**Kick-off: drive for an automatic hair curler**

Our appliance customer needs a small 12 V DC gear motor for the handle of an automatic curler. It winds a lock of hair two turns, waits, and runs back.

**Performance**
- Two supply wires from the customer's reversing bridge.
- 70 rpm free; 0.098 N m at 52 rpm, drawing 0.18 A (2.16 W).
- Hair will jam it. The bridge cuts off soon after the current passes 0.3 A, and nothing may break before then.
- 30,000 curls, in a handle at up to 60 °C.
- The output takes a 30 N push when the customer's part is fitted, and a 10 N sideways pull from the hair, both within the length of the socket.
- The curler must pass the household radio-interference standard, CISPR 14-1.

**Fit**
- Everything, terminals included, within 26 mm diameter and 55 mm length. At most 30 g.
- The output lies on the centre line. The customer's socket is made for a 7.6 mm hub with four equally spaced ribs, 1.6 mm wide and 10 mm across, engaged by at least 3 mm.
- The handle's cradle holds the front 16 mm of the unit, as a 20 mm round barrel. From 10 mm behind the front edge it has a top slot 6.2 mm wide and 0.8 mm deep, and two opposite side windows 5.4 mm wide and 24 mm across, all open to the rear. The unit must engage all three, since they take its turning reaction.

**Business**
- 500,000 a year.
- Works cost of 1.20 euros at most, complete and tested.

We work as any small-motor firm does: moulding, presswork, turning, milling, grinding, heat treatment, plating, winding and automatic assembly in house. Outside suppliers offer die casting, gear cutting, powder metal, metal injection moulding, wire forms, magnets, rubber, fasteners and electrical parts.

Please come back with a layout, the load cases and a list of what must be tested.

# The design

**1. The jam sizes the gears**

At rated load the output gives 0.098 × 52 × 2π/60 = 0.53 W from 2.16 W, so a quarter of the input must reach the socket. With a straight speed-torque line, the stall torque is 0.098 × 70/(70 − 52) = 0.38 N m. The bridge reacts only after the jam, so the teeth must bear this. Running time is modest: 30,000 curls × 4 turns at 52 rpm is 38 hours.

**2. A fast brushed motor in a common frame**

Two wires and a reversing bridge suit a brushed permanent-magnet motor. A brushless one needs a controller, which the cost aim can't carry. I take the flat-sided 130 frame: 20.4 mm over the arcs, 15.4 mm over the flats, with a can 20.5 mm long. Its front has a 6.2 mm boss and two M2 holes 12 mm apart.

- A ratio of 125:1 puts the rotor at 8,750 rpm free and 6,500 rpm loaded.
- If the gears pass 52%, the rotor must give 0.098/(125 × 0.52) = 1.5 mN m.
- Each of three teeth carries 350 turns of 0.09 mm wire, about 30 ohms. In delta that is 20 ohms between the brushes, so a stall draws about 12/20 = 0.6 A.

**3. 125:1 on the centre line**

- *Offset spur train.* To return to the centre, its last wheel could have a pitch radius of at most about 8.4 mm. One tooth would then carry at least 0.38/0.0084 = 45 N.
- *Two planetary stages.* Each needs 11.2:1. With a 12-tooth sun the ring has about 122 teeth, which is 43 mm across at module 0.35.
- *Three planetary stages.* Sun 12, planets 18 and ring 48 give 1 + 48/12 = 5:1 each. The ring's tooth roots lie on 17.5 mm, inside the 20 mm barrel.

I choose three stages. All share one ring moulded into the housing, and each narrow stage adds only 2.8 mm of length.

**4. Strength where the torque is**

Three pins at 5.25 mm share the stall: 0.38/(3 × 0.00525) = 24 N each, or 12 N per tooth mesh before friction. The last planets are therefore 3.5 mm wide and the others 1.4 mm.

- *Last sun, glass-filled PBT:* 12/(3.5 × 0.35) × a form factor of about 3 = 30 MPa. Acetal at 60 °C bears about 45 MPa, which an abrupt jam could use up; this resin bears about twice as much.
- *Last pins, 2.65 mm, glass-filled PBT:* 24 N × 1.8 mm over a section modulus of 1.83 mm³ = 24 MPa.
- *Last planets:* glass-filled nylon. The other six are plain nylon.

Each mesh, and each planet on its pin, pairs two different resins. The first two carriers float, centred by their meshes. Their pins are 0.05 mm longer than the planets, so a carrier can't clamp its planets.

**5. Hair pulls on the housing, not on the teeth**

An output centred by its planets would pass the 10 N pull into the mesh. Instead, a 10.6 mm journal runs in a 10.8 mm bore, 1.84 mm long, in the housing's front wall. The output's disc behind this wall and a push-on steel retainer ahead of it leave 0.12 mm of end play.

- The 10 N acts at most 6.3 mm ahead of the bore's middle, at the coupling's end. Disc and retainer take this 63 N mm across about 13 mm, at 4.9 N each.
- The 30 N push lands on the retainer's 29 mm² seat, at 1 MPa.

**6. Joining motor and gearbox inside a 20 mm barrel**

Long screws beside the ring would need a 2.2 mm hole and two 0.8 mm walls on each side: 17.5 + 2 × 3.8 = 25.1 mm. The cradle takes 20 mm. So an acetal adapter is screwed to the can, and its two tongues snap into loops on the housing. The loops fill the cradle's side windows and a lug fills its top slot.

The ring's reaction goes straight into the cradle. Apart from their preload, the snaps see only the motor's own torque, 0.38/(125 × 0.52) = 5.8 mN m at stall. Each tongue is 0.85 mm thick, free for 3.66 mm, and ducks 0.4 mm: 1.5 × 0.85 × 0.4/3.66² = 3.8% strain, once. The catches are raked back 12° so that a pull draws them together.

**7. A motor that starts, lasts and stays quiet on the radio**

- Two ferrite arcs surround a 13 mm rotor with a 0.35 mm gap. Pressed wings, dimples and a wire spring locate them without glue.
- Carbon brushes 1.8 mm long have material to wear, which fine wire brushes lack.
- Oil-filled bronze bushes carry the rotor. A sleeve pressed on to a gauge sets 0.3 mm of end float.
- A ring varistor on the commutator tags takes the coils' spikes.
- Two brass lugs, 1.6 mm wide with a 0.7 mm hole, take the supply leads. The only internal wires are the coils' own ends.

**8. How 500,000 a year are made**

- *Injection moulding:* housing, adapter, carriers, planets, pinion, brush cap, insulators, commutator hub and ring. Pins and suns are moulded with their carriers, which saves nine pins and two gears. The ring's teeth are straight around the last stage and drafted around the light ones, so the core draws out.
- *Presswork:* can (deep drawn), laminations (interlocked in the die), terminals, brush leaves, segments, thrust washer and retainer.
- *Other:* bushes pressed from powder; shaft turned, knurled, hardened and ground; sleeve turned; magnet spring bent.
- *Bought:* magnets, brushes, wire, varistor, oil-stop washers and M2 × 3 screws.

**9. Assembly**

1. Press the core pack and insulators on the shaft, then the commutator and sleeve. Wind the coils, solder them and the varistor, and add the oil-stop washers.
2. Press the front bush into the can, slide in magnets and spring, and magnetise.
3. Fit the rear bush and brush gear to the cap. Hold the brushes apart with two pins through its floor, close the motor round the armature and stake the can.
4. Support the shaft's rear end, which stands 0.5 mm out of the cap, and press on the pinion. Screw on the adapter at 0.05 N m.
5. Put the output through the greased housing and press on its retainer. With the housing nose down, drop in planets and carriers from the last stage to the first, then the thrust washer. Planets go in with their gate marks toward the pin's shoulder.
6. Lower the motor in, turning the rotor slowly until the pointed pinion teeth find their mesh, and press until both hooks click.

The gearbox isn't meant to be serviced; the customer replaces the unit.

**10. Check against the brief**

- *12 V, 70 rpm free, 0.098 N m at 52 rpm and 0.18 A:* to be tested. It rests on the estimated gear efficiency.
- *Jam:* to be tested. The steady stall leaves margin on paper. An abrupt jam may add half as much again, about 45 MPa in the last sun, which is all that hot acetal would bear. I accept no slip clutch, for cost and length. The second carrier, which bears this sun, is instead moulded in the output's glass-filled PBT, about twice as strong at 60 °C. The sun's wear against the glass-filled planets, and that of the plain planets on this carrier's pins, has to be tested.
- *30,000 curls at 60 °C:* to be tested, for brushes, bushes and teeth.
- *30 N push:* to be tested, since it hangs on the retainer's bite in the hub.
- *10 N sideways:* to be tested. At a friction of 0.2 the journal takes 10 × 5.3 × 0.2 = 11 mN m, and the tilt on disc and retainer up to 2 × 4.9 × 6.5 × 0.2 = 13 mN m. Together that is nearly a quarter of the rating, so speed dips to about 48 rpm at rated torque. Whether the 52 rpm must hold under this pull is still to be asked of the customer; if so, the winding must change.
- *Diameter and length:* met, at 23.2 mm across the loops' corners (limit 26 mm) and 49.7 mm from lugs to coupling (limit 55 mm).
- *Mass:* not shown yet. The estimate of 28 g is only 2 g under the limit, so the first units have to be weighed.
- *Socket:* met in size. The hub is 7.6 mm at its foot, 10 mm over its ribs, and stands 3.8 mm out, of which the last 0.3 mm is chamfered; end play can take another 0.06 mm. So 3.8 − 0.3 − 0.06 = 3.44 mm of full ribs stand out, of which 0.44 mm is for moulding tolerances and the gap between the turning socket and the barrel. A coupling 0.5 mm shorter would miss the 3 mm by 0.06 mm.
- *Cradle:* met in size. The 20 mm barrel is 17.5 mm long, for 16 mm; the loops are 5.2 mm wide and 23 mm across, in windows of 5.4 and 24 mm; the lug is 6 mm wide and 0.6 mm high, in a slot of 6.2 and 0.8 mm. Loops and lug start 12.5 mm behind the front edge; the hooks end 11 mm behind the front edge and so stay within the windows. The three seats share the stall at about 12 N each, to be tested.
- *Radio interference:* to be tested in the curler.
- *Volume:* the processes suit 500,000 a year, but cavity counts and cycle times must be worked out to show it.
- *Cost:* not costed; parts, assembly and testing must be added up against the 1.20 euros before release. Moulded gears with their pins, the ring in the housing, the snaps and the common frame serve it.

Known weak spots:
- The M2 screws hold by 1 mm of thread, so their torque must stay low.
- The commutator ring's grip of 0.09 mm needs bands of 0.08 mm on ring and hub, with inspection.
- A planet turned over rubs on its gate marks, so the feeder must check which way up each one lies.
- The housing is only about 0.5 mm thick beneath the snap slots; a mould-filling study must precede the tool.
- Close fits alone keep the grease in; leakage at 60 °C has to be tested, and a seal added if it shows.

design.py (build123d, millimetres) builds the pieces and their assembly, and ends with product, the parts list, where each made piece names the folder of its shop programs. Its other words: bodies: what moves as one, the first standing still; joins: how the copies of a body hold; joints: a tree, each at 0 in the pose drawn; flexible: thin and springy; couples: gears, screws, belts and cables; cables: drawn only; order: each copy with the way it comes from, and how far; show: about six seconds of the product at work; stands: false if it is held, hung or bolted down; mounted: what a wall, door or bench holds; set: formed after fitting; planet: wheels on a carrier; part_of: the larger machine; in_place: wound, tied or threaded where it sits; yearly: how many are made in a year; spec: the ratings, loads, sizes and flows of such a product; drives: what moves each axis; tolerances: datums, sizes and fits that matter, by piece. Part 1 of 2:

FILE: design.py
"""12 V gear motor: a brushed 130-frame motor with a three-stage moulded planetary gearbox, 125:1.

Most pieces have their Z along the motor's axis, toward the output; the can's flats face X and its arcs Y.
Names that end in _AT are stations along the axis, from the can's front face.
"""
from math import acos, asin, atan, cos, degrees, pi, radians, sin, tan

from build123d import *


PRESS = 0.03  # interference of metal fits
PRESS_PLASTIC = 0.05
PRESS_FILLED = 0.02  # glass-filled plastic stretches little
PRESS_FIRM = 0.09  # nylon seats that must stay tight after creep
DRAFT = 0.6
LEAD_IN = 0.3
EDGE_BREAK = 0.15
INSIDE_R = 0.4  # inside corners of mouldings

# Can
CAN_D, CAN_FLATS, CAN_LENGTH = 20.4, 15.4, 20.5
CAN_CORNER_R, CAN_NOSE_R = 1.5, 1.3
CAN_WALL = 0.6
BOSS_D, BOSS_HEIGHT, BOSS_HOLE_D, BOSS_BEND_R = 6.2, 2, 3, 0.2  # pilot of the 130 frame
SCREW_D, SCREW_CORE_D, SCREW_PITCH, SCREW_SPACING = 2, 1.75, 0.4, 12  # M2 holes of the 130 frame, cored for a forming tap
COLLAR_D, COLLAR_HEIGHT = SCREW_D + CAN_WALL, 0.4  # the hole's own metal, turned inward: 2.5 turns of thread with the sheet
KEY_WIDTH, KEY_LENGTH = 2.2, 2
WINDOW_AT, WINDOW_LENGTH, WINDOW_HALF, WINDOW_R, WINDOW_END_R = -16, 7, 3.1, 2.2, 0.5
WING_ROOT, WING_TIP, WING_SINK, WING_BEVEL, WING_BLEND = 0.8, 2.5, 0.75, 2.6, 0.7
DIMPLE_AT, DIMPLE_R, DIMPLE_DEPTH = -3.5, 2.2, 0.8
STAKE_WIDTH, STAKE_LENGTH, STAKE_SINK = 4, 1.8, 0.7
AXIS_HEIGHT = CAN_D / 2

# Field
MAGNET_LENGTH, MAGNET_SIDE_PLAY, ROTOR_D, AIR_GAP = 12, 0.1, 13, 0.35
SPRING_WIRE, SPRING_LEG, SPRING_R = 0.7, 13.8, 2.1
MAGNET_EDGE = degrees(asin(WING_TIP / (ROTOR_D / 2 + AIR_GAP)))
SPRING_AT = -CAN_NOSE_R - WING_TIP
SPRING_X = CAN_FLATS / 2 - CAN_WALL - SPRING_WIRE / 2
SPRING_SEAT_Y = SPRING_X * tan(radians(MAGNET_EDGE)) - SPRING_WIRE / 2 / cos(radians(MAGNET_EDGE))
SPRING_SPLAY = degrees(atan((SPRING_SEAT_Y - SPRING_R) / (SPRING_AT - DIMPLE_AT + MAGNET_LENGTH)))

# Brush cap
CAP_LENGTH, CAP_EDGE_R, CAP_REAR_D, CAP_REAR_FLATS, CAP_REAR_CORNER_R = 4.8, 1.4, 18, 15.2, 4
CAP_WALL, CAP_FLOOR, CAP_ROOM_D = 1.6, 1.7, 16
CAP_SPIGOT, CAP_PLAY = 2.4, 0.05
CAP_BOSS_D, CAP_BOSS_HEIGHT, CAP_HOLE_D = 7.6, 1.2, 2.8
CAP_RIB_WIDTH, CAP_RIB_REACH, CAP_RIB_HEIGHT = 1, 1.2, 3  # keeps the terminals apart
POST_WIDTH, POST_THICKNESS, POST_SPACING, POST_PLAY = 3, 1, 17.2, 0.3  # rear stops of the magnets
SPREADER_WIDTH, SPREADER_LENGTH, SPREADER_X, SPREADER_PITCH = 1, 2.6, -3.8, 6.8  # slots for the pins that part the brushes
GROOVE_WIDTH = STAKE_WIDTH + 0.2
CAP_AT = -CAN_LENGTH
FLOOR_AT = CAP_AT - CAP_LENGTH + CAP_FLOOR

# Shaft and bearings
BUSH_D, BUSH_BORE, BUSH_LENGTH, BUSH_PLAY = BOSS_D - 2 * CAN_WALL + 2 * PRESS, 2, 2, 0.04
BUSH_SEAT_D = BUSH_D - PRESS_FIRM
BUSH_CHAMFER, BUSH_LAND = 0.2, 0.2
SHAFT_D, SHAFT_LENGTH, SHAFT_AT = 2, 32, -27
JOURNAL_D, KNURL_AT, KNURL_LENGTH = BUSH_BORE - BUSH_PLAY, -18.5, 17
SHIM_D, SHIM_BORE, SHIM_THICKNESS, END_FLOAT = 4, 1.9, 0.25, 0.3
FRONT_BUSH_AT = BOSS_HEIGHT - CAN_WALL - BUSH_LENGTH
REAR_BUSH_AT = -25.4

# Armature
POLES, LAMINATIONS, LAMINATION_THICKNESS = 3, 18, 0.5
CORE_D, TOOTH_WIDTH, SHOE_THICKNESS, SLOT_MOUTH, PUNCH_R = 4.6, 2.2, 1, 1.8, 0.25
PEG_D, PEG_CIRCLE_R, PEG_LENGTH, PEG_PLAY = 0.8, 2.3, 1, 0.1
INTERLOCK_D, INTERLOCK_RISE, INTERLOCK_CIRCLE_R, INTERLOCK_GRIP = 1, 0.2, 5.4, 0.02
INSULATOR_D, INSULATOR_CORE_D, INSULATOR_ARM, INSULATOR_THICKNESS = 12.6, 5.6, 2.6, 0.7
NECK_D, NECK_HEIGHT, GUARD_WIDTH, GUARD_HEIGHT = 3.8, 1.75, 4, 2.2
TIMING_KEY_WIDTH, TIMING_KEY_DEPTH = 1, 0.8
COIL_FROM, COIL_TO, COIL_BUILD, COIL_EDGE_R = 2.1, 4.7, 1.9, 0.9
WIRE_D, COIL_TURNS = 0.09, 350
SLEEVE_D, SLEEVE_BORE, SLEEVE_LENGTH = 3.5, 1.95, 1.8
STACK_LENGTH = LAMINATIONS * LAMINATION_THICKNESS
STACK_MIDDLE_AT = DIMPLE_AT - MAGNET_LENGTH / 2
STACK_AT = STACK_MIDDLE_AT - STACK_LENGTH / 2
SLEEVE_AT = FRONT_BUSH_AT - END_FLOAT / 2 - SHIM_THICKNESS - SLEEVE_LENGTH

# Commutator
COMMUTATOR_D, SEGMENT_THICKNESS, SEGMENT_ANGLE = 4.4, 0.4, 104
HUB_D = COMMUTATOR_D - 2 * SEGMENT_THICKNESS
HUB_COLLAR, HUB_NECK, HUB_RIB = 0.8, 1.1, 0.3
TAG_WIDTH, TAG_REACH, TAG_BEND_R, TAG_NECK, TAG_PLAY = 0.8, 4.4, 0.4, 1, 0.3
RING_D, RING_LENGTH, RING_FLANGE_D, RING_FLANGE = 5.8, 2, 7, 0.7
VARISTOR_D, VARISTOR_BORE, VARISTOR_THICKNESS = 8.5, 6, 0.6
HUB_AT = STACK_AT - NECK_HEIGHT - HUB_NECK
HUB_LENGTH = HUB_AT - (REAR_BUSH_AT + BUSH_LENGTH + END_FLOAT / 2 + SHIM_THICKNESS)
SEGMENT_AT = HUB_AT - HUB_COLLAR
SEGMENT_LENGTH = HUB_LENGTH - HUB_COLLAR - EDGE_BREAK

# Brush gear
BRUSH_AT, BRUSH_WIDTH, BRUSH_HEIGHT, BRUSH_LENGTH = -21.3, 1.4, 1.8, 1.8
SHANK_WIDTH, SHANK_HEIGHT, SHANK_LENGTH = 1, 1.4, 0.7
LEAF_THICKNESS, LEAF_WIDTH, LEAF_BEND_R, LEAF_FOOT, LEAF_OVERHANG = 0.1, 2.8, 0.3, 3, 4.4
TERMINAL_THICKNESS, TERMINAL_WIDTH, TERMINAL_HEIGHT, TERMINAL_X, TERMINAL_PITCH = 0.5, 2.8, 4.4, 5.5, 4
LUG_WIDTH, LUG_LENGTH, LUG_HOLE_D, TANG_WIDTH, EAR_LENGTH = 1.6, 4.8, 0.7, 2.2, 0.4
RIVET_D, RIVET_PITCH, RIVET_HEAD_D, RIVET_HEAD = 0.7, 1.5, 1.1, 0.08
RIVET_RISE = LEAF_THICKNESS + RIVET_HEAD * (RIVET_HEAD_D / RIVET_D) ** 2
LEAF_Y = COMMUTATOR_D / 2 + BRUSH_LENGTH

# Gearing: 25 degree involute spur teeth with thick roots, run in a little synthetic grease
MODULE, PRESSURE_ANGLE, SHIFT, BACKLASH = 0.35, 25, 0.2, 0.08
SUN_TEETH, PLANET_TEETH, PLANETS = 12, 18, 3
RING_TEETH = SUN_TEETH + 2 * PLANET_TEETH
STAGE_RATIO = 1 + RING_TEETH / SUN_TEETH
ORBIT_R = MODULE * (SUN_TEETH + PLANET_TEETH) / 2
PLANET_ROOT_D = MODULE * (PLANET_TEETH - 2.5 - 2 * SHIFT)
SUN_TIP_D, PLANET_TIP_D, RING_TIP_D, RING_ROOT_D, ROOT_R = 5, 6.8, 16.2, 17.5, 0.13
TOOTH_LEAD, NOSE_THINNING, SUN_NOSE_D, RING_NOSE_D, TIP_CHAMFER = 0.3, 0.35, 4.3, 16.8, 0.2  # tooth ends that slide into mesh
NARROW_FACE, WIDE_FACE, SIDE_PLAY = 1.4, 3.5, 0.1
NARROW_BORE, WIDE_BORE, PIN_PLAY, PIN_ROOT_R = 2.5, 2.8, 0.15, 0.25
PIN_SHOULDER_D, PIN_SHOULDER = 3.5, 0.4  # keeps a planet's gate marks, 0.3 high at most, off the carrier's disc
STAND_OFF = 0.05  # pins are longer than their planets, so that the floating carriers never clamp these
GATE_RECESS_D, GATE_RECESS = 4.6, 0.15  # keeps the gates' marks under the pinion's face
CARRIER_D, CARRIER_THICKNESS, CARRIER_CORE_D = 14.5, 0.8, 1.5
PINION_LENGTH, PINION_BORE, PINION_HUB_D, PINION_HUB = 2.6, JOURNAL_D - 0.08, 5.3, 0.6
WASHER_D, WASHER_BORE, WASHER_THICKNESS = 17.5, 6, 0.2

# Adapter
BARREL_D, ADAPTER_RIM, ADAPTER_EDGE_R = 20, 2.2, 0.4
ADAPTER_THICKNESS, ADAPTER_WEB, SPIGOT_D, SPIGOT_PLAY, SEAT_DRAFT = 3.2, 1.3, 17.7, 0.05, 3
CRUSH_RIBS, CRUSH_RIB_R, CRUSH = 8, 0.5, 0.09  # ribs on the spigot, and their interference on its diameter
ADAPTER_RIB, SCREW_CLEAR_D, COUNTERBORE_D, SCREW_SEAT_AT = 1.1, 2.3, 4.3, 1.3
TONGUE_WIDTH, TONGUE_THICKNESS, TONGUE_PLAY = 3, 0.85, 0.05
HOOK_LENGTH, HOOK_BARB, HOOK_LAND, HOOK_NOSE, HOOK_RELIEF = 1.5, 0.45, 0.3, 0.45, 0.3
TONGUE_ROOT_R, TONGUE_POCKET_WIDTH = 0.4, 3.5
CATCH_RAKE = 12  # hook and loop are raked back, so that a pull draws them together
LAND_WIDTH, LAND_HEIGHT = 8, 0.2  # the housing bears on two lands, a quarter turn from the hooks
LATCH_PRELOAD = 0.08  # lands and catches lie this much closer than the loops are long, which springs the plate

# Gear housing
FRONT_AT, BARREL_DRAFT = 17.5, 0.8
OVER_LOOPS, LOOP_WIDTH, LOOP_LENGTH, LOOP_WALL, LOOP_CORNER_R = 23, 5.2, 2.8, 0.75, 1.1
KEY_LUG_WIDTH, KEY_LUG_PROUD = 6, 0.6
RECESS_D, RECESS_DEPTH, RECESS_DRAFT, WELL_D, WELL_DEPTH = 17.6, 0.7, 3, 12.8, 0.9
PITS, PIT_D, PIT_DEPTH, PIT_TURN = 3, 1.6, 0.2, 60
DISC_ROOM_D, ROOM_TAPER, STRAIGHT_TEETH = 16, 0.1, 4.7
BEARING_D, BEARING_BOSS_D, BEARING_BOSS = 10.8, 13.8, 1
HOUSING_LENGTH = FRONT_AT - ADAPTER_RIM
WELL_AT = FRONT_AT - RECESS_DEPTH - WELL_DEPTH
CATCH_AT = ADAPTER_RIM + LOOP_LENGTH - LATCH_PRELOAD / 2
SLOT_OUT = OVER_LOOPS / 2 - LOOP_WALL
TONGUE_OUT = SLOT_OUT - TONGUE_PLAY
TONGUE_IN = TONGUE_OUT - TONGUE_THICKNESS
SLOT_IN = TONGUE_IN - HOOK_BARB - TONGUE_PLAY
SLOT_WIDTH = TONGUE_WIDTH + 2 * TONGUE_PLAY
SLOT_LENGTH = LOOP_LENGTH + HOOK_LENGTH + LEAD_IN

# Output
COUPLING_END_AT, COUPLING_HUB_D, OVER_RIBS, RIB_WIDTH = 21.3, 7.6, 10, 1.6
RIB_CORNER_R, RIB_BLEND_R = 0.5, 0.4
COUPLING_CORE_D = 4
OUTPUT_DISC, OUTPUT_WEB, JOURNAL_PLAY, THRUST_PLAY, OUTPUT_CORE_D = 0.9, 1.1, 0.2, 0.06, 6
RETAINER_D, RETAINER_THICKNESS = 12.4, 0.35
RETAINER_CONE_D, RETAINER_CONE, RETAINER_BITE, RETAINER_PLAY, RETAINER_SEAT = 9.4, 15, 0.09, 0.1, 1
SHOULDER_AT = WELL_AT + THRUST_PLAY
COUPLING_LENGTH = COUPLING_END_AT - SHOULDER_AT

# Stages from the motor outward: face width, where the planets begin, and how the carrier is turned
FACES = (NARROW_FACE, NARROW_FACE, WIDE_FACE)
STAGE_STEP = NARROW_FACE + PIN_SHOULDER + CARRIER_THICKNESS + 2 * SIDE_PLAY
PLANETS_AT = [ADAPTER_THICKNESS + WASHER_THICKNESS + SIDE_PLAY + k * STAGE_STEP for k in range(len(FACES))]
CARRIERS_AT = [start + face + SIDE_PLAY + PIN_SHOULDER for start, face in zip(PLANETS_AT, FACES)]
CARRIER_TURNS = (90, 60, 30)
PINION_AT = SHAFT_AT + SHAFT_LENGTH - PINION_LENGTH

UP = (Align.CENTER, Align.CENTER, Align.MIN)
DOWN = (Align.CENTER, Align.CENTER, Align.MAX)
OUTWARD = (Align.MIN, Align.CENTER)


def polar(radius, angle):
    return radius * cos(radians(angle)), radius * sin(radians(angle))


def rims(part, diameter, z):
    """The edges of that diameter about the axis at height z."""
    round_edges = part.edges().filter_by(GeomType.CIRCLE)
    return [e for e in round_edges if abs(2 * e.radius - diameter) < 0.01 and (e.arc_center - Vector(0, 0, z)).length < 0.01]


def flat_sided(diameter, flats, corner_r):
    with BuildSketch() as section:
        Circle(diameter / 2)
        Rectangle(flats, 2 * diameter, mode=Mode.INTERSECT)
        fillet(section.vertices(), corner_r)
    return section.sketch


def frame_section(inset=0.0):
    """The outline of the motor, inset from the can's skin."""
    return flat_sided(CAN_D - 2 * inset, CAN_FLATS - 2 * inset, CAN_CORNER_R - inset)


def gear_section(teeth, shift, thinning, inner_d, outer_d):
    """Involute teeth between two diameters, the first on +X; below the base circle the flanks are radial."""
    alpha = radians(PRESSURE_ANGLE)
    base_r = MODULE * teeth / 2 * cos(alpha)
    thickness = MODULE * (pi / 2 + 2 * shift * tan(alpha)) - thinning
    inner, outer = inner_d / 2, outer_d / 2
    start = max(base_r, inner)
    flank = (start, (2 * start + outer) / 3, outer)

    def half(radius):
        roll = acos(min(base_r / radius, 1))
        return degrees(thickness / (MODULE * teeth) + tan(alpha) - alpha - tan(roll) + roll)

    with BuildSketch() as section:
        with BuildLine():
            for k in range(teeth):
                middle, pitch = 360 * k / teeth, 360 / teeth
                for side in (-1, 1):
                    ThreePointArc(*[polar(r, middle + side * half(r)) for r in flank])
                    if inner < start:
                        Line(polar(inner, middle + side * half(start)), polar(start, middle + side * half(start)))
                CenterArc((0, 0), outer, middle - half(outer), 2 * half(outer))
                CenterArc((0, 0), inner, middle + half(start), pitch - 2 * half(start))
        make_face()
        if inner < start:
            fillet([v for v in section.vertices() if Vector(v).length < inner + 0.01], ROOT_R)
    return section.sketch


def sun_section(nose=False):
    thinning, tip_d = (NOSE_THINNING, SUN_NOSE_D) if nose else (BACKLASH / 2, SUN_TIP_D)
    return gear_section(SUN_TEETH, SHIFT, thinning, MODULE * (SUN_TEETH - 2.5 + 2 * SHIFT), tip_d)


def sun_gear(length):
    """Its teeth are pointed at the upper end, and turn the planets into mesh as they enter."""
    with BuildPart() as sun:
        extrude(sun_section(), amount=length - TOOTH_LEAD)
        loft([Pos(0, 0, length - TOOTH_LEAD) * sun_section(), Pos(0, 0, length) * sun_section(nose=True)], ruled=True)
    return sun.part


def planet_section():
    return gear_section(PLANET_TEETH, -SHIFT, BACKLASH / 2, PLANET_ROOT_D, PLANET_TIP_D)


def ring_room_section(relief=0.0, nose=False):
    """The room inside the ring gear, which has a tooth on +X; relief widens it all round."""
    thinning, tip_d = (NOSE_THINNING, RING_NOSE_D) if nose else (BACKLASH / 2, RING_TIP_D)
    widening = thinning + 2 * relief / cos(radians(PRESSURE_ANGLE))
    room = gear_section(RING_TEETH, -SHIFT, -widening, tip_d + 2 * relief, RING_ROOT_D + 2 * relief)
    return room.rotate(Axis.Z, 180 / RING_TEETH)


def armature_section(diameter, core_d, arm_width):
    """Three T-shaped teeth round a core, the first on +X."""
    with BuildSketch() as section:
        Circle(diameter / 2)
        Circle(ROTOR_D / 2 - SHOE_THICKNESS, mode=Mode.SUBTRACT)
        with PolarLocations(0, POLES, 180):
            Rectangle(ROTOR_D, SLOT_MOUTH, align=OUTWARD, mode=Mode.SUBTRACT)
        with PolarLocations(0, POLES):
            Rectangle((ROTOR_D - SHOE_THICKNESS) / 2, arm_width, align=OUTWARD)
        Circle(core_d / 2)
        fillet([v for v in section.vertices() if abs(v.Y) > 0.01], PUNCH_R)
    return section.sketch


def plain_ring(diameter, bore, length):
    with BuildPart() as ring:
        with BuildSketch():
            Circle(diameter / 2)
            Circle(bore / 2, mode=Mode.SUBTRACT)
        extrude(amount=length)
    return ring.part


# ---------------------------------------------------------------- stator

def can_form(inset, length):
    """The solid within the can's skin (inset 0) or within its inner face (inset one wall)."""
    with BuildPart() as form:
        with BuildSketch(Plane.XY.offset(-length)):
            add(frame_section(inset))
        extrude(amount=length - inset)
        fillet(form.edges().group_by(Axis.Z)[-1], CAN_NOSE_R - inset)
        with Locations((0, 0, -inset)):
            Cylinder(BOSS_D / 2 - inset, BOSS_HEIGHT, align=UP)
        fillet(rims(form, BOSS_D - 2 * inset, BOSS_HEIGHT - inset), BOSS_BEND_R + CAN_WALL - inset)
        fillet(rims(form, BOSS_D - 2 * inset, -inset), BOSS_BEND_R + inset)
    return form.part


def slit_corners(side):
    """(y, z, corner radius) round the slit that frees one magnet wing."""
    end = WINDOW_AT + WINDOW_LENGTH
    return [(side * WING_ROOT, WINDOW_AT, 0), (side * WINDOW_HALF, WINDOW_AT, WINDOW_R), (side * WINDOW_HALF, end, WINDOW_END_R),
            (side * WING_TIP, end, 0), (side * WING_TIP, WINDOW_AT + WING_BEVEL, 0)]


def drawn_can():
    """The can as drawn, pierced and tapped, before its stops and stakes are pressed in."""
    with BuildPart() as cup:
        add(can_form(0, CAN_LENGTH))
        add(can_form(CAN_WALL, CAN_LENGTH), mode=Mode.SUBTRACT)
        Hole(BOSS_HOLE_D / 2)
        with Locations((0, 0, -CAN_WALL)), GridLocations(0, SCREW_SPACING, 1, 2):
            Cylinder(COLLAR_D / 2, COLLAR_HEIGHT, align=DOWN)
            Hole(SCREW_D / 2)
        with BuildSketch(Plane.YZ) as cutouts:
            for side in (-1, 1):
                corners = slit_corners(side)[::side]
                Polygon(*[(y, z) for y, z, _ in corners], align=None)
                for y, z, radius in corners:
                    if radius:
                        fillet(cutouts.vertices().sort_by_distance((y, z, 0))[0], radius)
            with Locations((0, -CAN_LENGTH)):
                RectangleRounded(KEY_WIDTH, 2 * KEY_LENGTH, PUNCH_R)
        extrude(amount=-CAN_FLATS, mode=Mode.SUBTRACT)
    return cup.part


def wing_section(sink):
    skin = -CAN_FLATS / 2
    with BuildSketch() as section:
        Polygon((skin, WING_ROOT), (skin + CAN_WALL, WING_ROOT), (skin + CAN_WALL + sink, WING_TIP), (skin + sink, WING_TIP), align=None)
    return section.sketch


def magnet_wing():
    """One wing, pressed in from the flat: bevelled at the rear, running out into the wall in front."""
    end = WINDOW_AT + WINDOW_LENGTH
    with BuildPart() as wing:
        for z, sink in ((WINDOW_AT, WING_SINK), (end - PUNCH_R, WING_SINK), (end + WING_BLEND, 0)):
            with BuildSketch(Plane.XY.offset(z)):
                add(wing_section(sink))
        loft(ruled=True)
        with BuildSketch(Plane.YZ):
            Polygon((WING_ROOT, WINDOW_AT), (WING_TIP, WINDOW_AT), (WING_TIP, WINDOW_AT + WING_BEVEL), align=None)
        extrude(amount=-CAN_FLATS, mode=Mode.SUBTRACT)
    return wing.part


def dimple_ball(radius):
    """The front half of a ball over the can's arc, as far as it lies within the skin."""
    with BuildPart() as ball:
        with Locations((0, CAN_D / 2 + DIMPLE_R - DIMPLE_DEPTH, DIMPLE_AT)):
            Sphere(radius, arc_size1=0, align=UP)
        Cylinder(CAN_D / 2, CAN_LENGTH, mode=Mode.INTERSECT)
    return ball.part


def stake_tab(sink):
    """The strip of the rim that is sheared and pressed into the cap's groove."""
    with BuildPart() as tab:
        with BuildSketch(Plane.XY.offset(STAKE_LENGTH - CAN_LENGTH)):
            Circle(CAN_D / 2)
            Circle(CAN_D / 2 - CAN_WALL, mode=Mode.SUBTRACT)
            Rectangle(STAKE_WIDTH, CAN_D, align=(Align.CENTER, Align.MIN), mode=Mode.INTERSECT)
        run = Vector(0, -sink, -STAKE_LENGTH)
        extrude(amount=run.length, dir=run.normalized())
    return tab.part


def make_can():
    run_out = WINDOW_AT + WINDOW_LENGTH + WING_BLEND
    with BuildPart() as can:
        add(drawn_can())
        # two wings set the magnets round the axis
        with BuildSketch(Plane.YZ):
            Polygon((WING_ROOT, WINDOW_AT), (WING_TIP, WINDOW_AT + WING_BEVEL), (WING_TIP, run_out), (WING_ROOT, run_out), align=None)
            mirror(about=Plane.YZ)
        extrude(amount=-CAN_FLATS, mode=Mode.SUBTRACT)
        wing = magnet_wing()
        add(wing)
        mirror(wing, Plane.XZ)
        # on each arc a dimple stops the magnet and a stake holds the cap
        with PolarLocations(0, 2):
            add(dimple_ball(DIMPLE_R + CAN_WALL))
            add(dimple_ball(DIMPLE_R), mode=Mode.SUBTRACT)
            add(stake_tab(0), mode=Mode.SUBTRACT)
            add(stake_tab(STAKE_SINK))
    return can.part


def make_magnet():
    """Its edges are radial, so that they wedge the spring against the can's flat, away from the rotor."""
    with BuildPart() as magnet:
        with BuildSketch():
            add(frame_section(CAN_WALL))
            Circle(ROTOR_D / 2 + AIR_GAP, mode=Mode.SUBTRACT)
            Rectangle(CAN_FLATS - 2 * (CAN_WALL + MAGNET_SIDE_PLAY), CAN_D, mode=Mode.INTERSECT)
            Polygon((0, 0), polar(CAN_D, MAGNET_EDGE), (0, CAN_D), polar(CAN_D, 180 - MAGNET_EDGE), align=None, mode=Mode.INTERSECT)
        extrude(amount=-MAGNET_LENGTH)
    return magnet.part


def spring_leg(side):
    """(y, z) of one leg's tip, and of its heel at the bend."""
    (y, z), (out, back) = polar(SPRING_R, SPRING_SPLAY), polar(SPRING_LEG, SPRING_SPLAY - 90)
    return (side * (y + out), z + back), (side * y, z)


def make_magnet_spring():
    """The bend stands clear of the magnets and the legs open toward them, so that they spring over their length."""
    (tip, heel), (far_tip, far_heel) = spring_leg(-1), spring_leg(1)
    with BuildPart() as spring:
        with BuildLine(Plane.YZ):
            Line(tip, heel)
            ThreePointArc(heel, (0, SPRING_R), far_heel)
            Line(far_heel, far_tip)
        with BuildSketch(Plane(origin=(0, *tip), z_dir=(0, *polar(1, 90 - SPRING_SPLAY)))):
            Circle(SPRING_WIRE / 2)
        sweep()
    return spring.part


def make_bush():
    """Each chamfer ends in a land, so that the punches have no feather edge."""
    inner, outer = BUSH_BORE / 2, BUSH_D / 2
    with BuildPart() as bush:
        with BuildSketch(Plane.XZ) as profile:
            with Locations(((inner + outer) / 2, BUSH_LENGTH / 2)):
                Rectangle(outer - inner - 2 * BUSH_LAND, BUSH_LENGTH)
                chamfer(profile.vertices(), BUSH_CHAMFER)
                Rectangle(outer - inner, BUSH_LENGTH - 2 * BUSH_CHAMFER)
        revolve(axis=Axis.Z)
    return bush.part


# ---------------------------------------------------------------- brush cap

def stake_groove():
    """The groove along one arc of the cap; its floor rises under the can's stake."""
    seat, rear = CAN_D / 2 - CAN_WALL, -CAP_LENGTH - CAP_BOSS_HEIGHT
    with BuildPart() as groove:
        with BuildSketch(Plane.XZ):
            Polygon((seat - STAKE_SINK, rear), (CAN_D, rear), (CAN_D, STAKE_LENGTH), (seat, STAKE_LENGTH), (seat - STAKE_SINK, 0), align=None)
        revolve(axis=Axis.Z, revolution_arc=180)
        Box(GROOVE_WIDTH, CAN_D + 2 * CAP_WALL, CAN_LENGTH, mode=Mode.INTERSECT)
    return groove.part


def make_brush_cap():
    """Z = 0 is the shoulder that meets the can's rim."""
    floor = FLOOR_AT - CAP_AT
    with BuildPart() as cap:
        loft([frame_section(), Pos(0, 0, -CAP_LENGTH) * flat_sided(CAP_REAR_D, CAP_REAR_FLATS, CAP_REAR_CORNER_R)])
        fillet(cap.edges().group_by(Axis.Z)[0], CAP_EDGE_R)
        extrude(frame_section(CAN_WALL + CAP_PLAY), amount=CAP_SPIGOT)
        chamfer(cap.edges().group_by(Axis.Z)[-1], LEAD_IN)
        # key in the can's notch
        with BuildSketch(Plane.YZ.offset(-CAN_FLATS / 2)) as key:
            Rectangle(KEY_WIDTH - 2 * CAP_PLAY, KEY_LENGTH - EDGE_BREAK, align=(Align.CENTER, Align.MIN))
            fillet(key.vertices().group_by(Axis.Y)[-1], PUNCH_R)
        extrude(amount=CAP_WALL)
        with PolarLocations(0, 2):
            add(stake_groove(), mode=Mode.SUBTRACT)
        # brush room
        with BuildSketch(Plane.XY.offset(CAP_SPIGOT)):
            add(flat_sided(CAP_ROOM_D, CAN_FLATS - 2 * CAP_WALL, CAN_CORNER_R))
        extrude(amount=floor - CAP_SPIGOT, taper=DRAFT, mode=Mode.SUBTRACT)
        with Locations((CAN_FLATS / 2 - CAP_WALL, 0, floor)):
            Box(CAP_RIB_REACH, CAP_RIB_WIDTH, CAP_RIB_HEIGHT, align=(Align.MAX, Align.CENTER, Align.MIN))
        # a post behind each magnet
        with Locations((0, 0, CAP_SPIGOT)), GridLocations(0, POST_SPACING, 1, 2):
            Box(POST_WIDTH, POST_THICKNESS, DIMPLE_AT - MAGNET_LENGTH - POST_PLAY - CAP_AT - CAP_SPIGOT, align=UP)
        # bearing boss
        with Locations((0, 0, -CAP_LENGTH)):
            Cylinder(CAP_BOSS_D / 2, CAP_BOSS_HEIGHT, align=DOWN)
        fillet(cap.edges().group_by(Axis.Z)[0], LEAD_IN)
        with Locations((0, 0, REAR_BUSH_AT - CAP_AT)):
            Cylinder(BUSH_SEAT_D / 2, BUSH_LENGTH, align=UP, mode=Mode.SUBTRACT)
        chamfer(rims(cap, BUSH_SEAT_D, floor), LEAD_IN)
        Hole(CAP_HOLE_D / 2)
        # slots for the terminals, and for two pins that hold the leaves' tails apart while the cap goes on
        with BuildSketch(Plane.XY.offset(floor)):
            with Locations((TERMINAL_X, 0)), GridLocations(0, TERMINAL_PITCH, 1, 2):
                Rectangle(TERMINAL_THICKNESS, TANG_WIDTH - PRESS_PLASTIC, align=OUTWARD)
            with Locations((SPREADER_X, 0)), GridLocations(0, SPREADER_PITCH, 1, 2):
                SlotOverall(SPREADER_LENGTH, SPREADER_WIDTH, rotation=90)
        extrude(amount=-CAP_FLOOR, mode=Mode.SUBTRACT)
    return cap.part


def terminal_corners(staked):
    """(x, y) round a terminal; its shoulders lie on y = 0 and its lug points to -y."""
    lug, tang, body = LUG_WIDTH / 2, TANG_WIDTH / 2, TERMINAL_WIDTH / 2
    if staked:
        end = -CAP_FLOOR - EAR_LENGTH
        corner = [(lug, end), (body, end), (body, -CAP_FLOOR), (tang, -CAP_FLOOR)]
    else:
        end = -CAP_FLOOR - EAR_LENGTH * (body - lug) / (tang - lug)
        corner = [(lug, end), (tang, end)]
    half = [(lug - LEAD_IN, -LUG_LENGTH), (lug, LEAD_IN - LUG_LENGTH), *corner, (tang, 0), (body, 0), (body, TERMINAL_HEIGHT)]
    return half + [(-x, y) for x, y in reversed(half)]


def make_terminal(staked=True):
    """Two half-sheared pegs rise from Z = 0 and are headed over the leaf; the tang's corners are spread into ears behind the cap."""
    with BuildPart() as terminal:
        with BuildSketch():
            Polygon(*terminal_corners(staked), align=None)
            with Locations((0, LUG_WIDTH / 2 - LUG_LENGTH)):
                Circle(LUG_HOLE_D / 2, mode=Mode.SUBTRACT)
        extrude(amount=-TERMINAL_THICKNESS)
        with Locations((0, BRUSH_AT - FLOOR_AT)), GridLocations(0, RIVET_PITCH, 1, 2):
            Cylinder(RIVET_D / 2, LEAF_THICKNESS if staked else RIVET_RISE, align=UP)
            with Locations((0, 0, -TERMINAL_THICKNESS)):
                Cylinder(RIVET_D / 2, RIVET_RISE, align=UP, mode=Mode.SUBTRACT)
            if staked:
                with Locations((0, 0, LEAF_THICKNESS)):
                    Cylinder(RIVET_HEAD_D / 2, RIVET_HEAD, align=UP)
    return terminal.part


def make_brush_leaf():
    """The arm lies on Y = 0 with the brush at the origin; the foot turns down to the terminal."""
    t = LEAF_THICKNESS
    with BuildPart() as leaf:
        with BuildSketch() as side:
            Polygon((-LEAF_OVERHANG, 0), (TERMINAL_X - t, 0), (TERMINAL_X - t, -LEAF_FOOT), (TERMINAL_X, -LEAF_FOOT),
                    (TERMINAL_X, t), (-LEAF_OVERHANG, t), align=None)
            fillet(side.vertices().sort_by_distance((TERMINAL_X - t, 0, 0))[0], LEAF_BEND_R)
            fillet(side.vertices().sort_by_distance((TERMINAL_X, t, 0))[0], LEAF_BEND_R + t)
        extrude(amount=LEAF_WIDTH / 2, both=True)
        Box(SHANK_WIDTH - PRESS, SHANK_LENGTH, SHANK_HEIGHT - PRESS, mode=Mode.SUBTRACT)
        with BuildSketch(Plane.YZ.offset(TERMINAL_X)):
            with Locations((TERMINAL_PITCH / 2 - LEAF_Y, 0)), GridLocations(0, RIVET_PITCH, 1, 2):
                Circle(RIVET_D / 2)
        extrude(amount=-t, mode=Mode.SUBTRACT)
    return leaf.part


def make_brush():
    with BuildPart() as brush:
        Box(BRUSH_WIDTH, LEAF_Y, BRUSH_HEIGHT, align=(Align.CENTER, Align.MAX, Align.CENTER))
        Box(SHANK_WIDTH, SHANK_LENGTH, SHANK_HEIGHT, align=(Align.CENTER, Align.MIN, Align.CENTER))
        with Locations((0, -LEAF_Y)):
            Hole(COMMUTATOR_D / 2)
    return brush.part


# ---------------------------------------------------------------- rotor

def make_shaft():
    """Knurled under the pinion and on the land that bears the armature, then ground all over; a taper leads onto each end of the land."""
    with BuildPart() as shaft:
        Cylinder(JOURNAL_D / 2, SHAFT_LENGTH, align=UP)
        chamfer(shaft.edges().filter_by(GeomType.CIRCLE), LEAD_IN)
        with Locations((0, 0, KNURL_AT - SHAFT_AT)):
            Cone(JOURNAL_D / 2, SHAFT_D / 2, LEAD_IN, align=DOWN)
            Cylinder(SHAFT_D / 2, KNURL_LENGTH, align=UP)
            with Locations((0, 0, KNURL_LENGTH)):
                Cone(SHAFT_D / 2, JOURNAL_D / 2, LEAD_IN, align=UP)
    return shaft.part


def lamination_section():
    with BuildSketch() as section:
        add(armature_section(ROTOR_D, CORE_D, TOOTH_WIDTH))
        with PolarLocations(PEG_CIRCLE_R, POLES, 180):
            Circle((PEG_D + PEG_PLAY) / 2, mode=Mode.SUBTRACT)
        Circle((SHAFT_D - PRESS) / 2, mode=Mode.SUBTRACT)
    return section.sketch


def make_lamination():
    """Three half-sheared studs lock each plate into the pits of the next, so that the core leaves the die as one pack."""
    with BuildPart() as lamination:
        extrude(lamination_section(), amount=LAMINATION_THICKNESS)
        with PolarLocations(INTERLOCK_CIRCLE_R, POLES):
            Cylinder(INTERLOCK_D / 2, LAMINATION_THICKNESS + INTERLOCK_RISE, align=UP)
            Cylinder((INTERLOCK_D - INTERLOCK_GRIP) / 2, INTERLOCK_RISE, align=UP, mode=Mode.SUBTRACT)
    return lamination.part


def make_insulator():
    """Lies on the stack at Z = 0; pegs clock it to the laminations, guards keep the coils in."""
    with BuildPart() as insulator:
        with BuildSketch() as core:
            Circle(INSULATOR_CORE_D / 2)
            RegularPolygon(COIL_FROM, POLES, major_radius=False, rotation=180, mode=Mode.INTERSECT)
            add(armature_section(INSULATOR_D, NECK_D, INSULATOR_ARM))
        extrude(amount=INSULATOR_THICKNESS)
        with BuildSketch(Plane.XY.offset(INSULATOR_THICKNESS)):
            with PolarLocations(0, POLES):
                Rectangle(ROTOR_D, GUARD_WIDTH, align=OUTWARD)
            Circle(INSULATOR_D / 2, mode=Mode.INTERSECT)
            Circle(INSULATOR_D / 2 - INSULATOR_THICKNESS, mode=Mode.SUBTRACT)
        extrude(amount=GUARD_HEIGHT - INSULATOR_THICKNESS)
        Cylinder(NECK_D / 2, NECK_HEIGHT, align=UP)
        Hole((SHAFT_D - PRESS_PLASTIC) / 2)
        chamfer(rims(insulator, SHAFT_D - PRESS_PLASTIC, 0), EDGE_BREAK)
        with Locations((0, 0, NECK_HEIGHT)):
            Box(NECK_D, TIMING_KEY_WIDTH, TIMING_KEY_DEPTH, align=(Align.MAX, Align.CENTER, Align.MAX), mode=Mode.SUBTRACT)
        with PolarLocations(PEG_CIRCLE_R, POLES, 180):
            Cylinder(PEG_D / 2, PEG_LENGTH, align=DOWN)
        chamfer(insulator.edges().group_by(Axis.Z)[0], EDGE_BREAK)
        # room for the studs of the pack's last plate
        with PolarLocations(INTERLOCK_CIRCLE_R, POLES):
            Cylinder(INTERLOCK_D / 2 + PEG_PLAY, INTERLOCK_RISE + PEG_PLAY / 2, align=UP, mode=Mode.SUBTRACT)
    return insulator.part


def tag_slots(start, height):
    """The ways for the segments' three tags through the hub's collar and the ring's flange."""
    with BuildPart() as slots:
        with BuildSketch(Plane.XY.offset(start)):
            with PolarLocations(0, POLES, 180):
                Rectangle(TAG_REACH, TAG_WIDTH + TAG_PLAY, align=OUTWARD)
        extrude(amount=height)
    return slots.part


def make_commutator_hub():
    """Z runs rearward from the collar; the key in the insulator's neck times the segments to the teeth."""
    bore = SHAFT_D - PRESS_FILLED
    with BuildPart() as hub:
        # a collar seats the ring and stops the segments; behind it, three ribs keep them apart
        Cylinder(COMMUTATOR_D / 2, HUB_COLLAR + SEGMENT_THICKNESS + RING_LENGTH, align=UP)
        with BuildSketch(Plane.XY.offset(HUB_COLLAR + TAG_NECK - TAG_PLAY / 2)):
            Circle(RING_D / 2)
            with PolarLocations(0, POLES):
                Rectangle(COMMUTATOR_D, HUB_RIB, align=OUTWARD, mode=Mode.SUBTRACT)
        extrude(amount=RING_LENGTH, mode=Mode.SUBTRACT)
        add(tag_slots(HUB_COLLAR, TAG_NECK), mode=Mode.SUBTRACT)
        # barrel, neck and key
        Cylinder(HUB_D / 2, HUB_LENGTH, align=UP)
        Cylinder(NECK_D / 2, HUB_NECK, align=DOWN)
        with BuildSketch(Plane.XY.offset(-HUB_NECK)):
            Rectangle(NECK_D, TIMING_KEY_WIDTH - PEG_PLAY, align=(Align.MAX, Align.CENTER))
            Circle(NECK_D / 2, mode=Mode.INTERSECT)
        extrude(amount=PEG_PLAY - TIMING_KEY_DEPTH)
        chamfer(hub.edges().group_by(Axis.Z)[0].filter_by(Axis.X), LEAD_IN)
        # the bore opens toward the key
        Hole(bore / 2)
        with Locations((0, 0, -HUB_NECK)):
            Cone(bore / 2 + EDGE_BREAK, bore / 2, 2 * LEAD_IN, align=UP, mode=Mode.SUBTRACT)
            Cylinder(bore / 2 + EDGE_BREAK, TIMING_KEY_DEPTH, align=DOWN, mode=Mode.SUBTRACT)
    return hub.part


def make_commutator_segment():
    """One of the commutator's three bars, centred on +X; its tag lies on Z = 0."""
    t, inner = SEGMENT_THICKNESS, HUB_D / 2
    with BuildPart() as segment:
        with BuildSketch(Plane.XZ.rotated((0, 0, -SEGMENT_ANGLE / 2))) as profile:
            Polygon((inner, 0), (TAG_REACH, 0), (TAG_REACH, t), (inner + t, t), (inner + t, SEGMENT_LENGTH), (inner, SEGMENT_LENGTH), align=None)
            fillet(profile.vertices().sort_by_distance((inner + t, t, 0))[0], TAG_BEND_R)
            fillet(profile.vertices().sort_by_distance((inner, 0, 0))[0], TAG_BEND_R + t)
        revolve(axis=Axis.Z, revolution_arc=SEGMENT_ANGLE)
        with GridLocations(0, TAG_WIDTH + TAG_REACH, 1, 2):
            Box(2 * TAG_REACH, TAG_REACH, TAG_NECK, align=UP, mode=Mode.SUBTRACT)
    return segment.part


def make_commutator_ring():
    """Tough nylon, which stretches over the segments and clamps them on the hub.
    The flange lies between the tags, where the soldered varistor locks it in."""
    bore = COMMUTATOR_D - PRESS_FIRM
    with BuildPart() as ring:
        Cylinder(RING_D / 2, RING_LENGTH, align=UP)
        Cylinder(RING_FLANGE_D / 2, RING_FLANGE, align=DOWN)
        Hole(bore / 2)
        chamfer(rims(ring, bore, -RING_FLANGE), LEAD_IN)
        add(tag_slots(-RING_FLANGE, RING_FLANGE + TAG_BEND_R), mode=Mode.SUBTRACT)
    return ring.part


def make_varistor():
    return plain_ring(VARISTOR_D, VARISTOR_BORE, VARISTOR_THICKNESS)


def make_coil():
    """Wound round the tooth on +X and both insulators: 30 ohm a coil, 20 between the brushes."""
    former = STACK_LENGTH + 2 * INSULATOR_THICKNESS
    with BuildPart() as coil:
        with BuildSketch(Plane.YZ.offset(COIL_FROM)):
            RectangleRounded(INSULATOR_ARM + 2 * COIL_BUILD, former + 2 * COIL_BUILD, COIL_BUILD + COIL_EDGE_R)
        extrude(amount=COIL_TO - COIL_FROM)
        fillet(coil.edges().filter_by(Axis.X, reverse=True), COIL_EDGE_R)
        Box(ROTOR_D, INSULATOR_ARM, former, mode=Mode.SUBTRACT)
    return coil.part


def make_spacer_sleeve():
    """Pressed on to a gauge from the commutator's end, which sets the rotor's end float."""
    with BuildPart() as sleeve:
        Cylinder(SLEEVE_D / 2, SLEEVE_LENGTH, align=UP)
        Hole(SLEEVE_BORE / 2)
        chamfer(rims(sleeve, SLEEVE_BORE, 0), EDGE_BREAK)
    return sleeve.part


def make_oil_stop_washer():
    return plain_ring(SHIM_D, SHIM_BORE, SHIM_THICKNESS)


def make_pinion():
    """Z runs rearward from the pointed end of the teeth; a plain hub bears the press fit."""
    teeth = PINION_LENGTH - PINION_HUB
    with BuildPart() as pinion:
        with Locations((0, 0, teeth)):
            add(sun_gear(teeth), rotation=(180, 0, 0))
            Cylinder(PINION_HUB_D / 2, PINION_HUB, align=UP)
        with Locations((0, 0, PINION_LENGTH)):
            CounterBoreHole(PINION_BORE / 2, GATE_RECESS_D / 2, GATE_RECESS)
        chamfer(rims(pinion, PINION_BORE, PINION_LENGTH - GATE_RECESS), EDGE_BREAK)
    return pinion.part


# ---------------------------------------------------------------- gearbox

def snap_tongue():
    """The pad on the adapter's rim, its tongue and the hook, on +X; the hook's back is relieved, so that its nose clears the barrel as it ducks."""
    nose, end = TONGUE_IN + HOOK_RELIEF, CATCH_AT + HOOK_LENGTH
    barb = CATCH_AT - HOOK_BARB * tan(radians(CATCH_RAKE))
    with BuildPart() as tongue:
        with BuildSketch(Plane.XZ) as side:
            Polygon((SPIGOT_D / 2, 0), (TONGUE_OUT, 0), (TONGUE_OUT, CATCH_AT), (TONGUE_OUT + HOOK_BARB, barb),
                    (TONGUE_OUT + HOOK_BARB, CATCH_AT + HOOK_LAND), (nose + HOOK_NOSE, end), (nose, end),
                    (TONGUE_IN, CATCH_AT), (TONGUE_IN, ADAPTER_WEB), (SPIGOT_D / 2, ADAPTER_WEB), align=None)
            fillet(side.vertices().sort_by_distance((TONGUE_IN, ADAPTER_WEB, 0))[0], TONGUE_ROOT_R)
        extrude(amount=TONGUE_WIDTH / 2, both=True)
    return tongue.part


def crush_rib():
    """It tapers with the housing's seat, and so bears along its whole length."""
    with BuildPart() as rib:
        Cone(CRUSH_RIB_R + ADAPTER_THICKNESS * tan(radians(SEAT_DRAFT)), CRUSH_RIB_R, ADAPTER_THICKNESS, align=UP)
        chamfer(rib.edges().group_by(Axis.Z)[-1], TIP_CHAMFER)
    return rib.part


def make_adapter():
    """Tight on the can's boss and in the housing's mouth; pressed home by the backs of its two pads, it keeps the hooks in tension."""
    spigot_d, pilot_d = SPIGOT_D - SPIGOT_PLAY, BOSS_D - PRESS_PLASTIC
    lands = ADAPTER_RIM + LATCH_PRELOAD / 2
    with BuildPart() as adapter:
        Cylinder(BARREL_D / 2, lands, align=UP)
        fillet(rims(adapter, BARREL_D, 0), ADAPTER_EDGE_R)
        # the rim is set back beside the two lands, and pocketed behind each tongue
        with Locations((0, 0, lands)), PolarLocations(LAND_WIDTH / 2, 2):
            Box(BARREL_D, BARREL_D, LAND_HEIGHT, align=(*OUTWARD, Align.MAX), mode=Mode.SUBTRACT)
            Box(BARREL_D, TONGUE_POCKET_WIDTH, lands - ADAPTER_WEB, align=(*OUTWARD, Align.MAX), mode=Mode.SUBTRACT)
        with PolarLocations(0, 2):
            add(snap_tongue())
        # spigot
        Cylinder(spigot_d / 2, ADAPTER_THICKNESS, align=UP)
        chamfer(rims(adapter, spigot_d, ADAPTER_THICKNESS), EDGE_BREAK)
        with PolarLocations((SPIGOT_D + CRUSH) / 2 - CRUSH_RIB_R, CRUSH_RIBS, 180 / CRUSH_RIBS):
            add(crush_rib())
        # cored between the spigot, the hub and the screw bosses
        with BuildSketch(Plane.XY.offset(ADAPTER_WEB)) as pockets:
            Circle(spigot_d / 2 - ADAPTER_RIB)
            Circle(pilot_d / 2 + ADAPTER_RIB, mode=Mode.SUBTRACT)
            with GridLocations(0, SCREW_SPACING, 1, 2):
                Circle(COUNTERBORE_D / 2 + ADAPTER_RIB, mode=Mode.SUBTRACT)
            fillet([v for v in pockets.vertices() if abs(v.Y) > 0.01 and abs(abs(v.Y) - SCREW_SPACING / 2) > 0.01], 2 * INSIDE_R)
        extrude(amount=ADAPTER_THICKNESS, mode=Mode.SUBTRACT)
        floors = adapter.faces().filter_by(Plane.XY).filter_by_position(Axis.Z, ADAPTER_WEB - 0.01, ADAPTER_WEB + 0.01)
        fillet(floors.sort_by(SortBy.AREA)[-2:].edges(), INSIDE_R)
        Hole(pilot_d / 2)
        chamfer(rims(adapter, pilot_d, 0), LEAD_IN)
        with Locations((0, 0, ADAPTER_THICKNESS)), GridLocations(0, SCREW_SPACING, 1, 2):
            CounterBoreHole(SCREW_CLEAR_D / 2, COUNTERBORE_D / 2, ADAPTER_THICKNESS - SCREW_SEAT_AT)
    return adapter.part


def make_screw():
    """ISO 7045 M2 x 3."""
    length, head_d, head, crown_r, recess, blade = 3, 4, 1.6, 0.85, 2, 0.5
    with BuildPart() as screw:
        Cylinder(head_d / 2, head, align=UP)
        fillet(rims(screw, head_d, head), crown_r)
        Cylinder(SCREW_D / 2, length, align=DOWN)
        chamfer(rims(screw, SCREW_D, -length), SCREW_PITCH / 2)
        with Locations((0, 0, head)), PolarLocations(0, 2, angular_range=180):
            Box(recess, blade, recess, mode=Mode.SUBTRACT)
    return screw.part


def make_thrust_washer():
    return plain_ring(WASHER_D, WASHER_BORE, WASHER_THICKNESS)


def planet(face, bore):
    """It goes on its pin with its upper face, which bears the gates' three marks, toward the shoulder."""
    with BuildPart() as gear:
        Cylinder(PLANET_TIP_D / 2 + TIP_CHAMFER, face, align=UP)
        chamfer(gear.edges().filter_by(GeomType.CIRCLE), 2 * TIP_CHAMFER)
        extrude(planet_section(), amount=face, mode=Mode.INTERSECT)
        Hole(bore / 2)
        chamfer(rims(gear, bore, 0) + rims(gear, bore, face), EDGE_BREAK)
    return gear.part


def make_narrow_planet():
    return planet(NARROW_FACE, NARROW_BORE)


def make_wide_planet():
    return planet(WIDE_FACE, WIDE_BORE)


def pinned_disc(thickness, face, bore):
    """A carrier's disc on Z = 0, with three shouldered pins behind it for planets of that face and bore."""
    with BuildPart() as disc:
        Cylinder(CARRIER_D / 2, thickness, align=UP)
        with PolarLocations(ORBIT_R, PLANETS):
            Cylinder(PIN_SHOULDER_D / 2, PIN_SHOULDER, align=DOWN)
            Cylinder((bore - PIN_PLAY) / 2, PIN_SHOULDER + face + STAND_OFF, align=DOWN)
        chamfer(disc.edges().group_by(Axis.Z)[0], TIP_CHAMFER)
        shoulders = disc.faces().filter_by(Plane.XY).group_by(Axis.Z)[1]
        fillet([shoulder.inner_wires()[0].edge() for shoulder in shoulders], PIN_ROOT_R)
    return disc.part


def sun_carrier(sun_length):
    with BuildPart() as carrier:
        add(pinned_disc(CARRIER_THICKNESS, NARROW_FACE, NARROW_BORE))
        with Locations((0, 0, CARRIER_THICKNESS)):
            add(sun_gear(sun_length))
        Hole(CARRIER_CORE_D / 2)
    return carrier.part


def make_first_carrier():
    return sun_carrier(PIN_SHOULDER + NARROW_FACE + STAND_OFF)


def make_second_carrier():
    """The sun's pointed end stands beyond the wide planets, so that they bear over their whole face."""
    return sun_carrier(WIDE_FACE + 2 * SIDE_PLAY + TOOTH_LEAD)


def coupling_section(hub_d, play=0.0):
    """A hub with four driving ribs, blended at their roots; play widens the ribs all round."""
    with BuildSketch() as section:
        Circle(hub_d / 2)
        with PolarLocations(0, 2, angular_range=180):
            RectangleRounded(OVER_RIBS + 2 * play, RIB_WIDTH + 2 * play, RIB_CORNER_R + play)
        fillet([v for v in section.vertices() if Vector(v).length < hub_d / 2 + 0.01], RIB_BLEND_R)
    return section.sketch

def make_output_carrier():
    """Its journal takes side loads; its disc and the retainer enclose the housing's front wall, and take thrust and tilt."""
    shoulder, journal_d = SHOULDER_AT - CARRIERS_AT[-1], BEARING_D - JOURNAL_PLAY
    narrowing = COUPLING_LENGTH * tan(radians(DRAFT))
    floor_d = COUPLING_CORE_D - 2 * narrowing
    with BuildPart() as output:
        add(pinned_disc(OUTPUT_DISC, WIDE_FACE, WIDE_BORE))
        chamfer(rims(output, CARRIER_D, OUTPUT_DISC), EDGE_BREAK)
        Cylinder(journal_d / 2, shoulder, align=UP)
        chamfer(rims(output, journal_d, shoulder), EDGE_BREAK)
        fillet(rims(output, journal_d, OUTPUT_DISC), PIN_ROOT_R)
        # coupling: straight where the retainer grips, drafted beyond, chamfered at its end
        with BuildSketch(Plane.XY.offset(shoulder)):
            add(coupling_section(COUPLING_HUB_D))
        extrude(amount=RETAINER_SEAT)
        for z, inset in ((RETAINER_SEAT, 0), (COUPLING_LENGTH - LEAD_IN, narrowing), (COUPLING_LENGTH, narrowing + LEAD_IN)):
            with BuildSketch(Plane.XY.offset(shoulder + z)):
                add(coupling_section(COUPLING_HUB_D - 2 * inset, -inset))
        loft(ruled=True)
        # cored from both ends
        with Locations((0, 0, shoulder)):
            Cone(floor_d / 2, COUPLING_CORE_D / 2, COUPLING_LENGTH, align=UP, mode=Mode.SUBTRACT)
        Cone(OUTPUT_CORE_D / 2 + LEAD_IN, OUTPUT_CORE_D / 2, shoulder - OUTPUT_WEB, align=UP, mode=Mode.SUBTRACT)
        fillet(rims(output, OUTPUT_CORE_D, shoulder - OUTPUT_WEB) + rims(output, floor_d, shoulder), INSIDE_R)
    return output.part


def retainer_hole():
    return coupling_section(COUPLING_HUB_D - RETAINER_BITE, RETAINER_PLAY)


def make_retainer():
    """A push-on washer, pressed down to the journal's shoulder.
    Its four coned prongs bite into the hub between the ribs, the harder as the coupling is pushed in."""
    t, rim, foot = RETAINER_THICKNESS, RETAINER_D / 2, RETAINER_CONE_D / 2
    apex = foot * tan(radians(RETAINER_CONE))
    with BuildPart() as retainer:
        with BuildSketch(Plane.XZ):
            Polygon((0, apex), (foot, 0), (rim, 0), (rim, t), (foot, t), (0, apex + t), align=None)
        revolve(axis=Axis.Z)
        extrude(retainer_hole(), amount=apex + t, mode=Mode.SUBTRACT)
    return retainer.part


def tongue_slots():
    """The ways through both loops, sunk into the barrel so that the hooks can duck."""
    with BuildPart() as slots:
        with BuildSketch():
            with PolarLocations(SLOT_IN, 2):
                Rectangle(SLOT_OUT - SLOT_IN, SLOT_WIDTH, align=OUTWARD)
        extrude(amount=SLOT_LENGTH)
    return slots.part


def make_gear_housing():
    """Z = 0 is the mouth, which meets the adapter's rim."""
    teeth_from, teeth_to = PLANETS_AT[0] - ADAPTER_RIM, CARRIERS_AT[-1] - ADAPTER_RIM
    straight_from = teeth_to - STRAIGHT_TEETH
    wall_from, wall_to = teeth_to + OUTPUT_DISC + THRUST_PLAY, HOUSING_LENGTH - RECESS_DEPTH
    slope, seat_slope = tan(radians(DRAFT)), tan(radians(SEAT_DRAFT))
    mouth_d = SPIGOT_D + 2 * (ADAPTER_THICKNESS - ADAPTER_RIM) * seat_slope
    bearing = WELL_AT - ADAPTER_RIM - wall_from
    bearing_mouth_d = BEARING_D + 2 * bearing * slope
    with BuildPart() as housing:
        with BuildSketch():
            Circle(BARREL_D / 2)
        extrude(amount=HOUSING_LENGTH, taper=BARREL_DRAFT)
        fillet(housing.edges().group_by(Axis.Z)[-1], LEAD_IN)
        # two snap loops, and the lug that keys the barrel in its host
        with BuildSketch() as lugs:
            Circle(BARREL_D / 2 + KEY_LUG_PROUD)
            Rectangle(KEY_LUG_WIDTH, OVER_LOOPS, align=(Align.CENTER, Align.MIN), mode=Mode.INTERSECT)
            fillet(lugs.vertices().group_by(Axis.Y)[-1], LEAD_IN)
            RectangleRounded(OVER_LOOPS, LOOP_WIDTH, LOOP_CORNER_R)
        extrude(amount=LOOP_LENGTH, taper=DRAFT)
        add(tongue_slots(), mode=Mode.SUBTRACT)
        with Locations((0, 0, LOOP_LENGTH)), PolarLocations(TONGUE_OUT, 2):
            Box(LOOP_WIDTH, LOOP_WIDTH, LOOP_WALL, rotation=(0, CATCH_RAKE, 0), align=(*OUTWARD, Align.MIN), mode=Mode.SUBTRACT)
        # spigot seat, at size where the spigot ends
        Cone(mouth_d / 2, mouth_d / 2 - teeth_from * seat_slope, teeth_from, align=UP, mode=Mode.SUBTRACT)
        chamfer(rims(housing, mouth_d, 0), EDGE_BREAK)
        # room for the output's disc, cored out round the bearing's boss
        with BuildSketch(Plane.XZ) as room:
            Polygon((0, teeth_to), (DISC_ROOM_D / 2, teeth_to), (DISC_ROOM_D / 2 - ROOM_TAPER, wall_from + BEARING_BOSS),
                    ((BEARING_BOSS_D + ROOM_TAPER) / 2, wall_from + BEARING_BOSS), (BEARING_BOSS_D / 2, wall_from), (0, wall_from), align=None)
            fillet(room.vertices().group_by(Axis.Y)[-1], INSIDE_R)
        revolve(axis=Axis.Z, mode=Mode.SUBTRACT)
        # the output's bearing, at size at its outer end, and the well for its retainer
        with Locations((0, 0, WELL_AT - ADAPTER_RIM)):
            Cone(bearing_mouth_d / 2, BEARING_D / 2, bearing, align=DOWN, mode=Mode.SUBTRACT)
            Cone(WELL_D / 2, WELL_D / 2 + WELL_DEPTH * tan(radians(RECESS_DRAFT)), WELL_DEPTH, align=UP, mode=Mode.SUBTRACT)
        chamfer(rims(housing, bearing_mouth_d, wall_from), EDGE_BREAK)
        # ring gear: pointed at the mouth, drafted round the two light stages, straight round the last
        for z in (teeth_from, teeth_from + TOOTH_LEAD, straight_from):
            with BuildSketch(Plane.XY.offset(z)) as ring:
                add(ring_room_section((straight_from - z) * slope, nose=z == teeth_from))
        loft(ruled=True, mode=Mode.SUBTRACT)
        extrude(ring.sketch, amount=teeth_to - straight_from, mode=Mode.SUBTRACT)
        # sunken front face with three pits
        with BuildSketch(Plane.XY.offset(HOUSING_LENGTH)):
            Circle(RECESS_D / 2)
        extrude(amount=-RECESS_DEPTH, taper=RECESS_DRAFT, mode=Mode.SUBTRACT)
        with Locations((0, 0, wall_to)), PolarLocations((RECESS_D + WELL_D) / 4, PITS, PIT_TURN):
            Cone(PIT_D / 2 - PIT_DEPTH, PIT_D / 2, PIT_DEPTH, align=DOWN, mode=Mode.SUBTRACT)
    return housing.part


# ---------------------------------------------------------------- places

MOTOR_AXIS = Plane(origin=(0, 0, AXIS_HEIGHT), x_dir=(0, 1, 0), z_dir=(1, 0, 0)).location
REARWARD = Rot(180, 0, 0)
TOOTH_TURNS = [360 * k / POLES for k in range(POLES)]


def at(station, turn=0):
    return MOTOR_AXIS * Pos(0, 0, station) * Rot(0, 0, turn)


def point(station, radius=0, turn=0):
    return list((at(station, turn) * Pos(radius, 0, 0)).position)


def planet_places(stage):
    turns = [CARRIER_TURNS[stage] + 360 * k / PLANETS for k in range(PLANETS)]
    return [at(PLANETS_AT[stage], turn) * Pos(ORBIT_R, 0, 0) * Rot(0, 0, 180 / PLANET_TEETH) for turn in turns]


BRUSH_PLACES = [at(BRUSH_AT) * Rot(turn, 0, 0) * Pos(0, LEAF_Y, 0) for turn in (0, 180)]
TERMINAL_PLACES = [at(FLOOR_AT) * Plane((TERMINAL_X, side * TERMINAL_PITCH / 2, 0), (0, -1, 0), (-1, 0, 0)).location for side in (1, -1)]
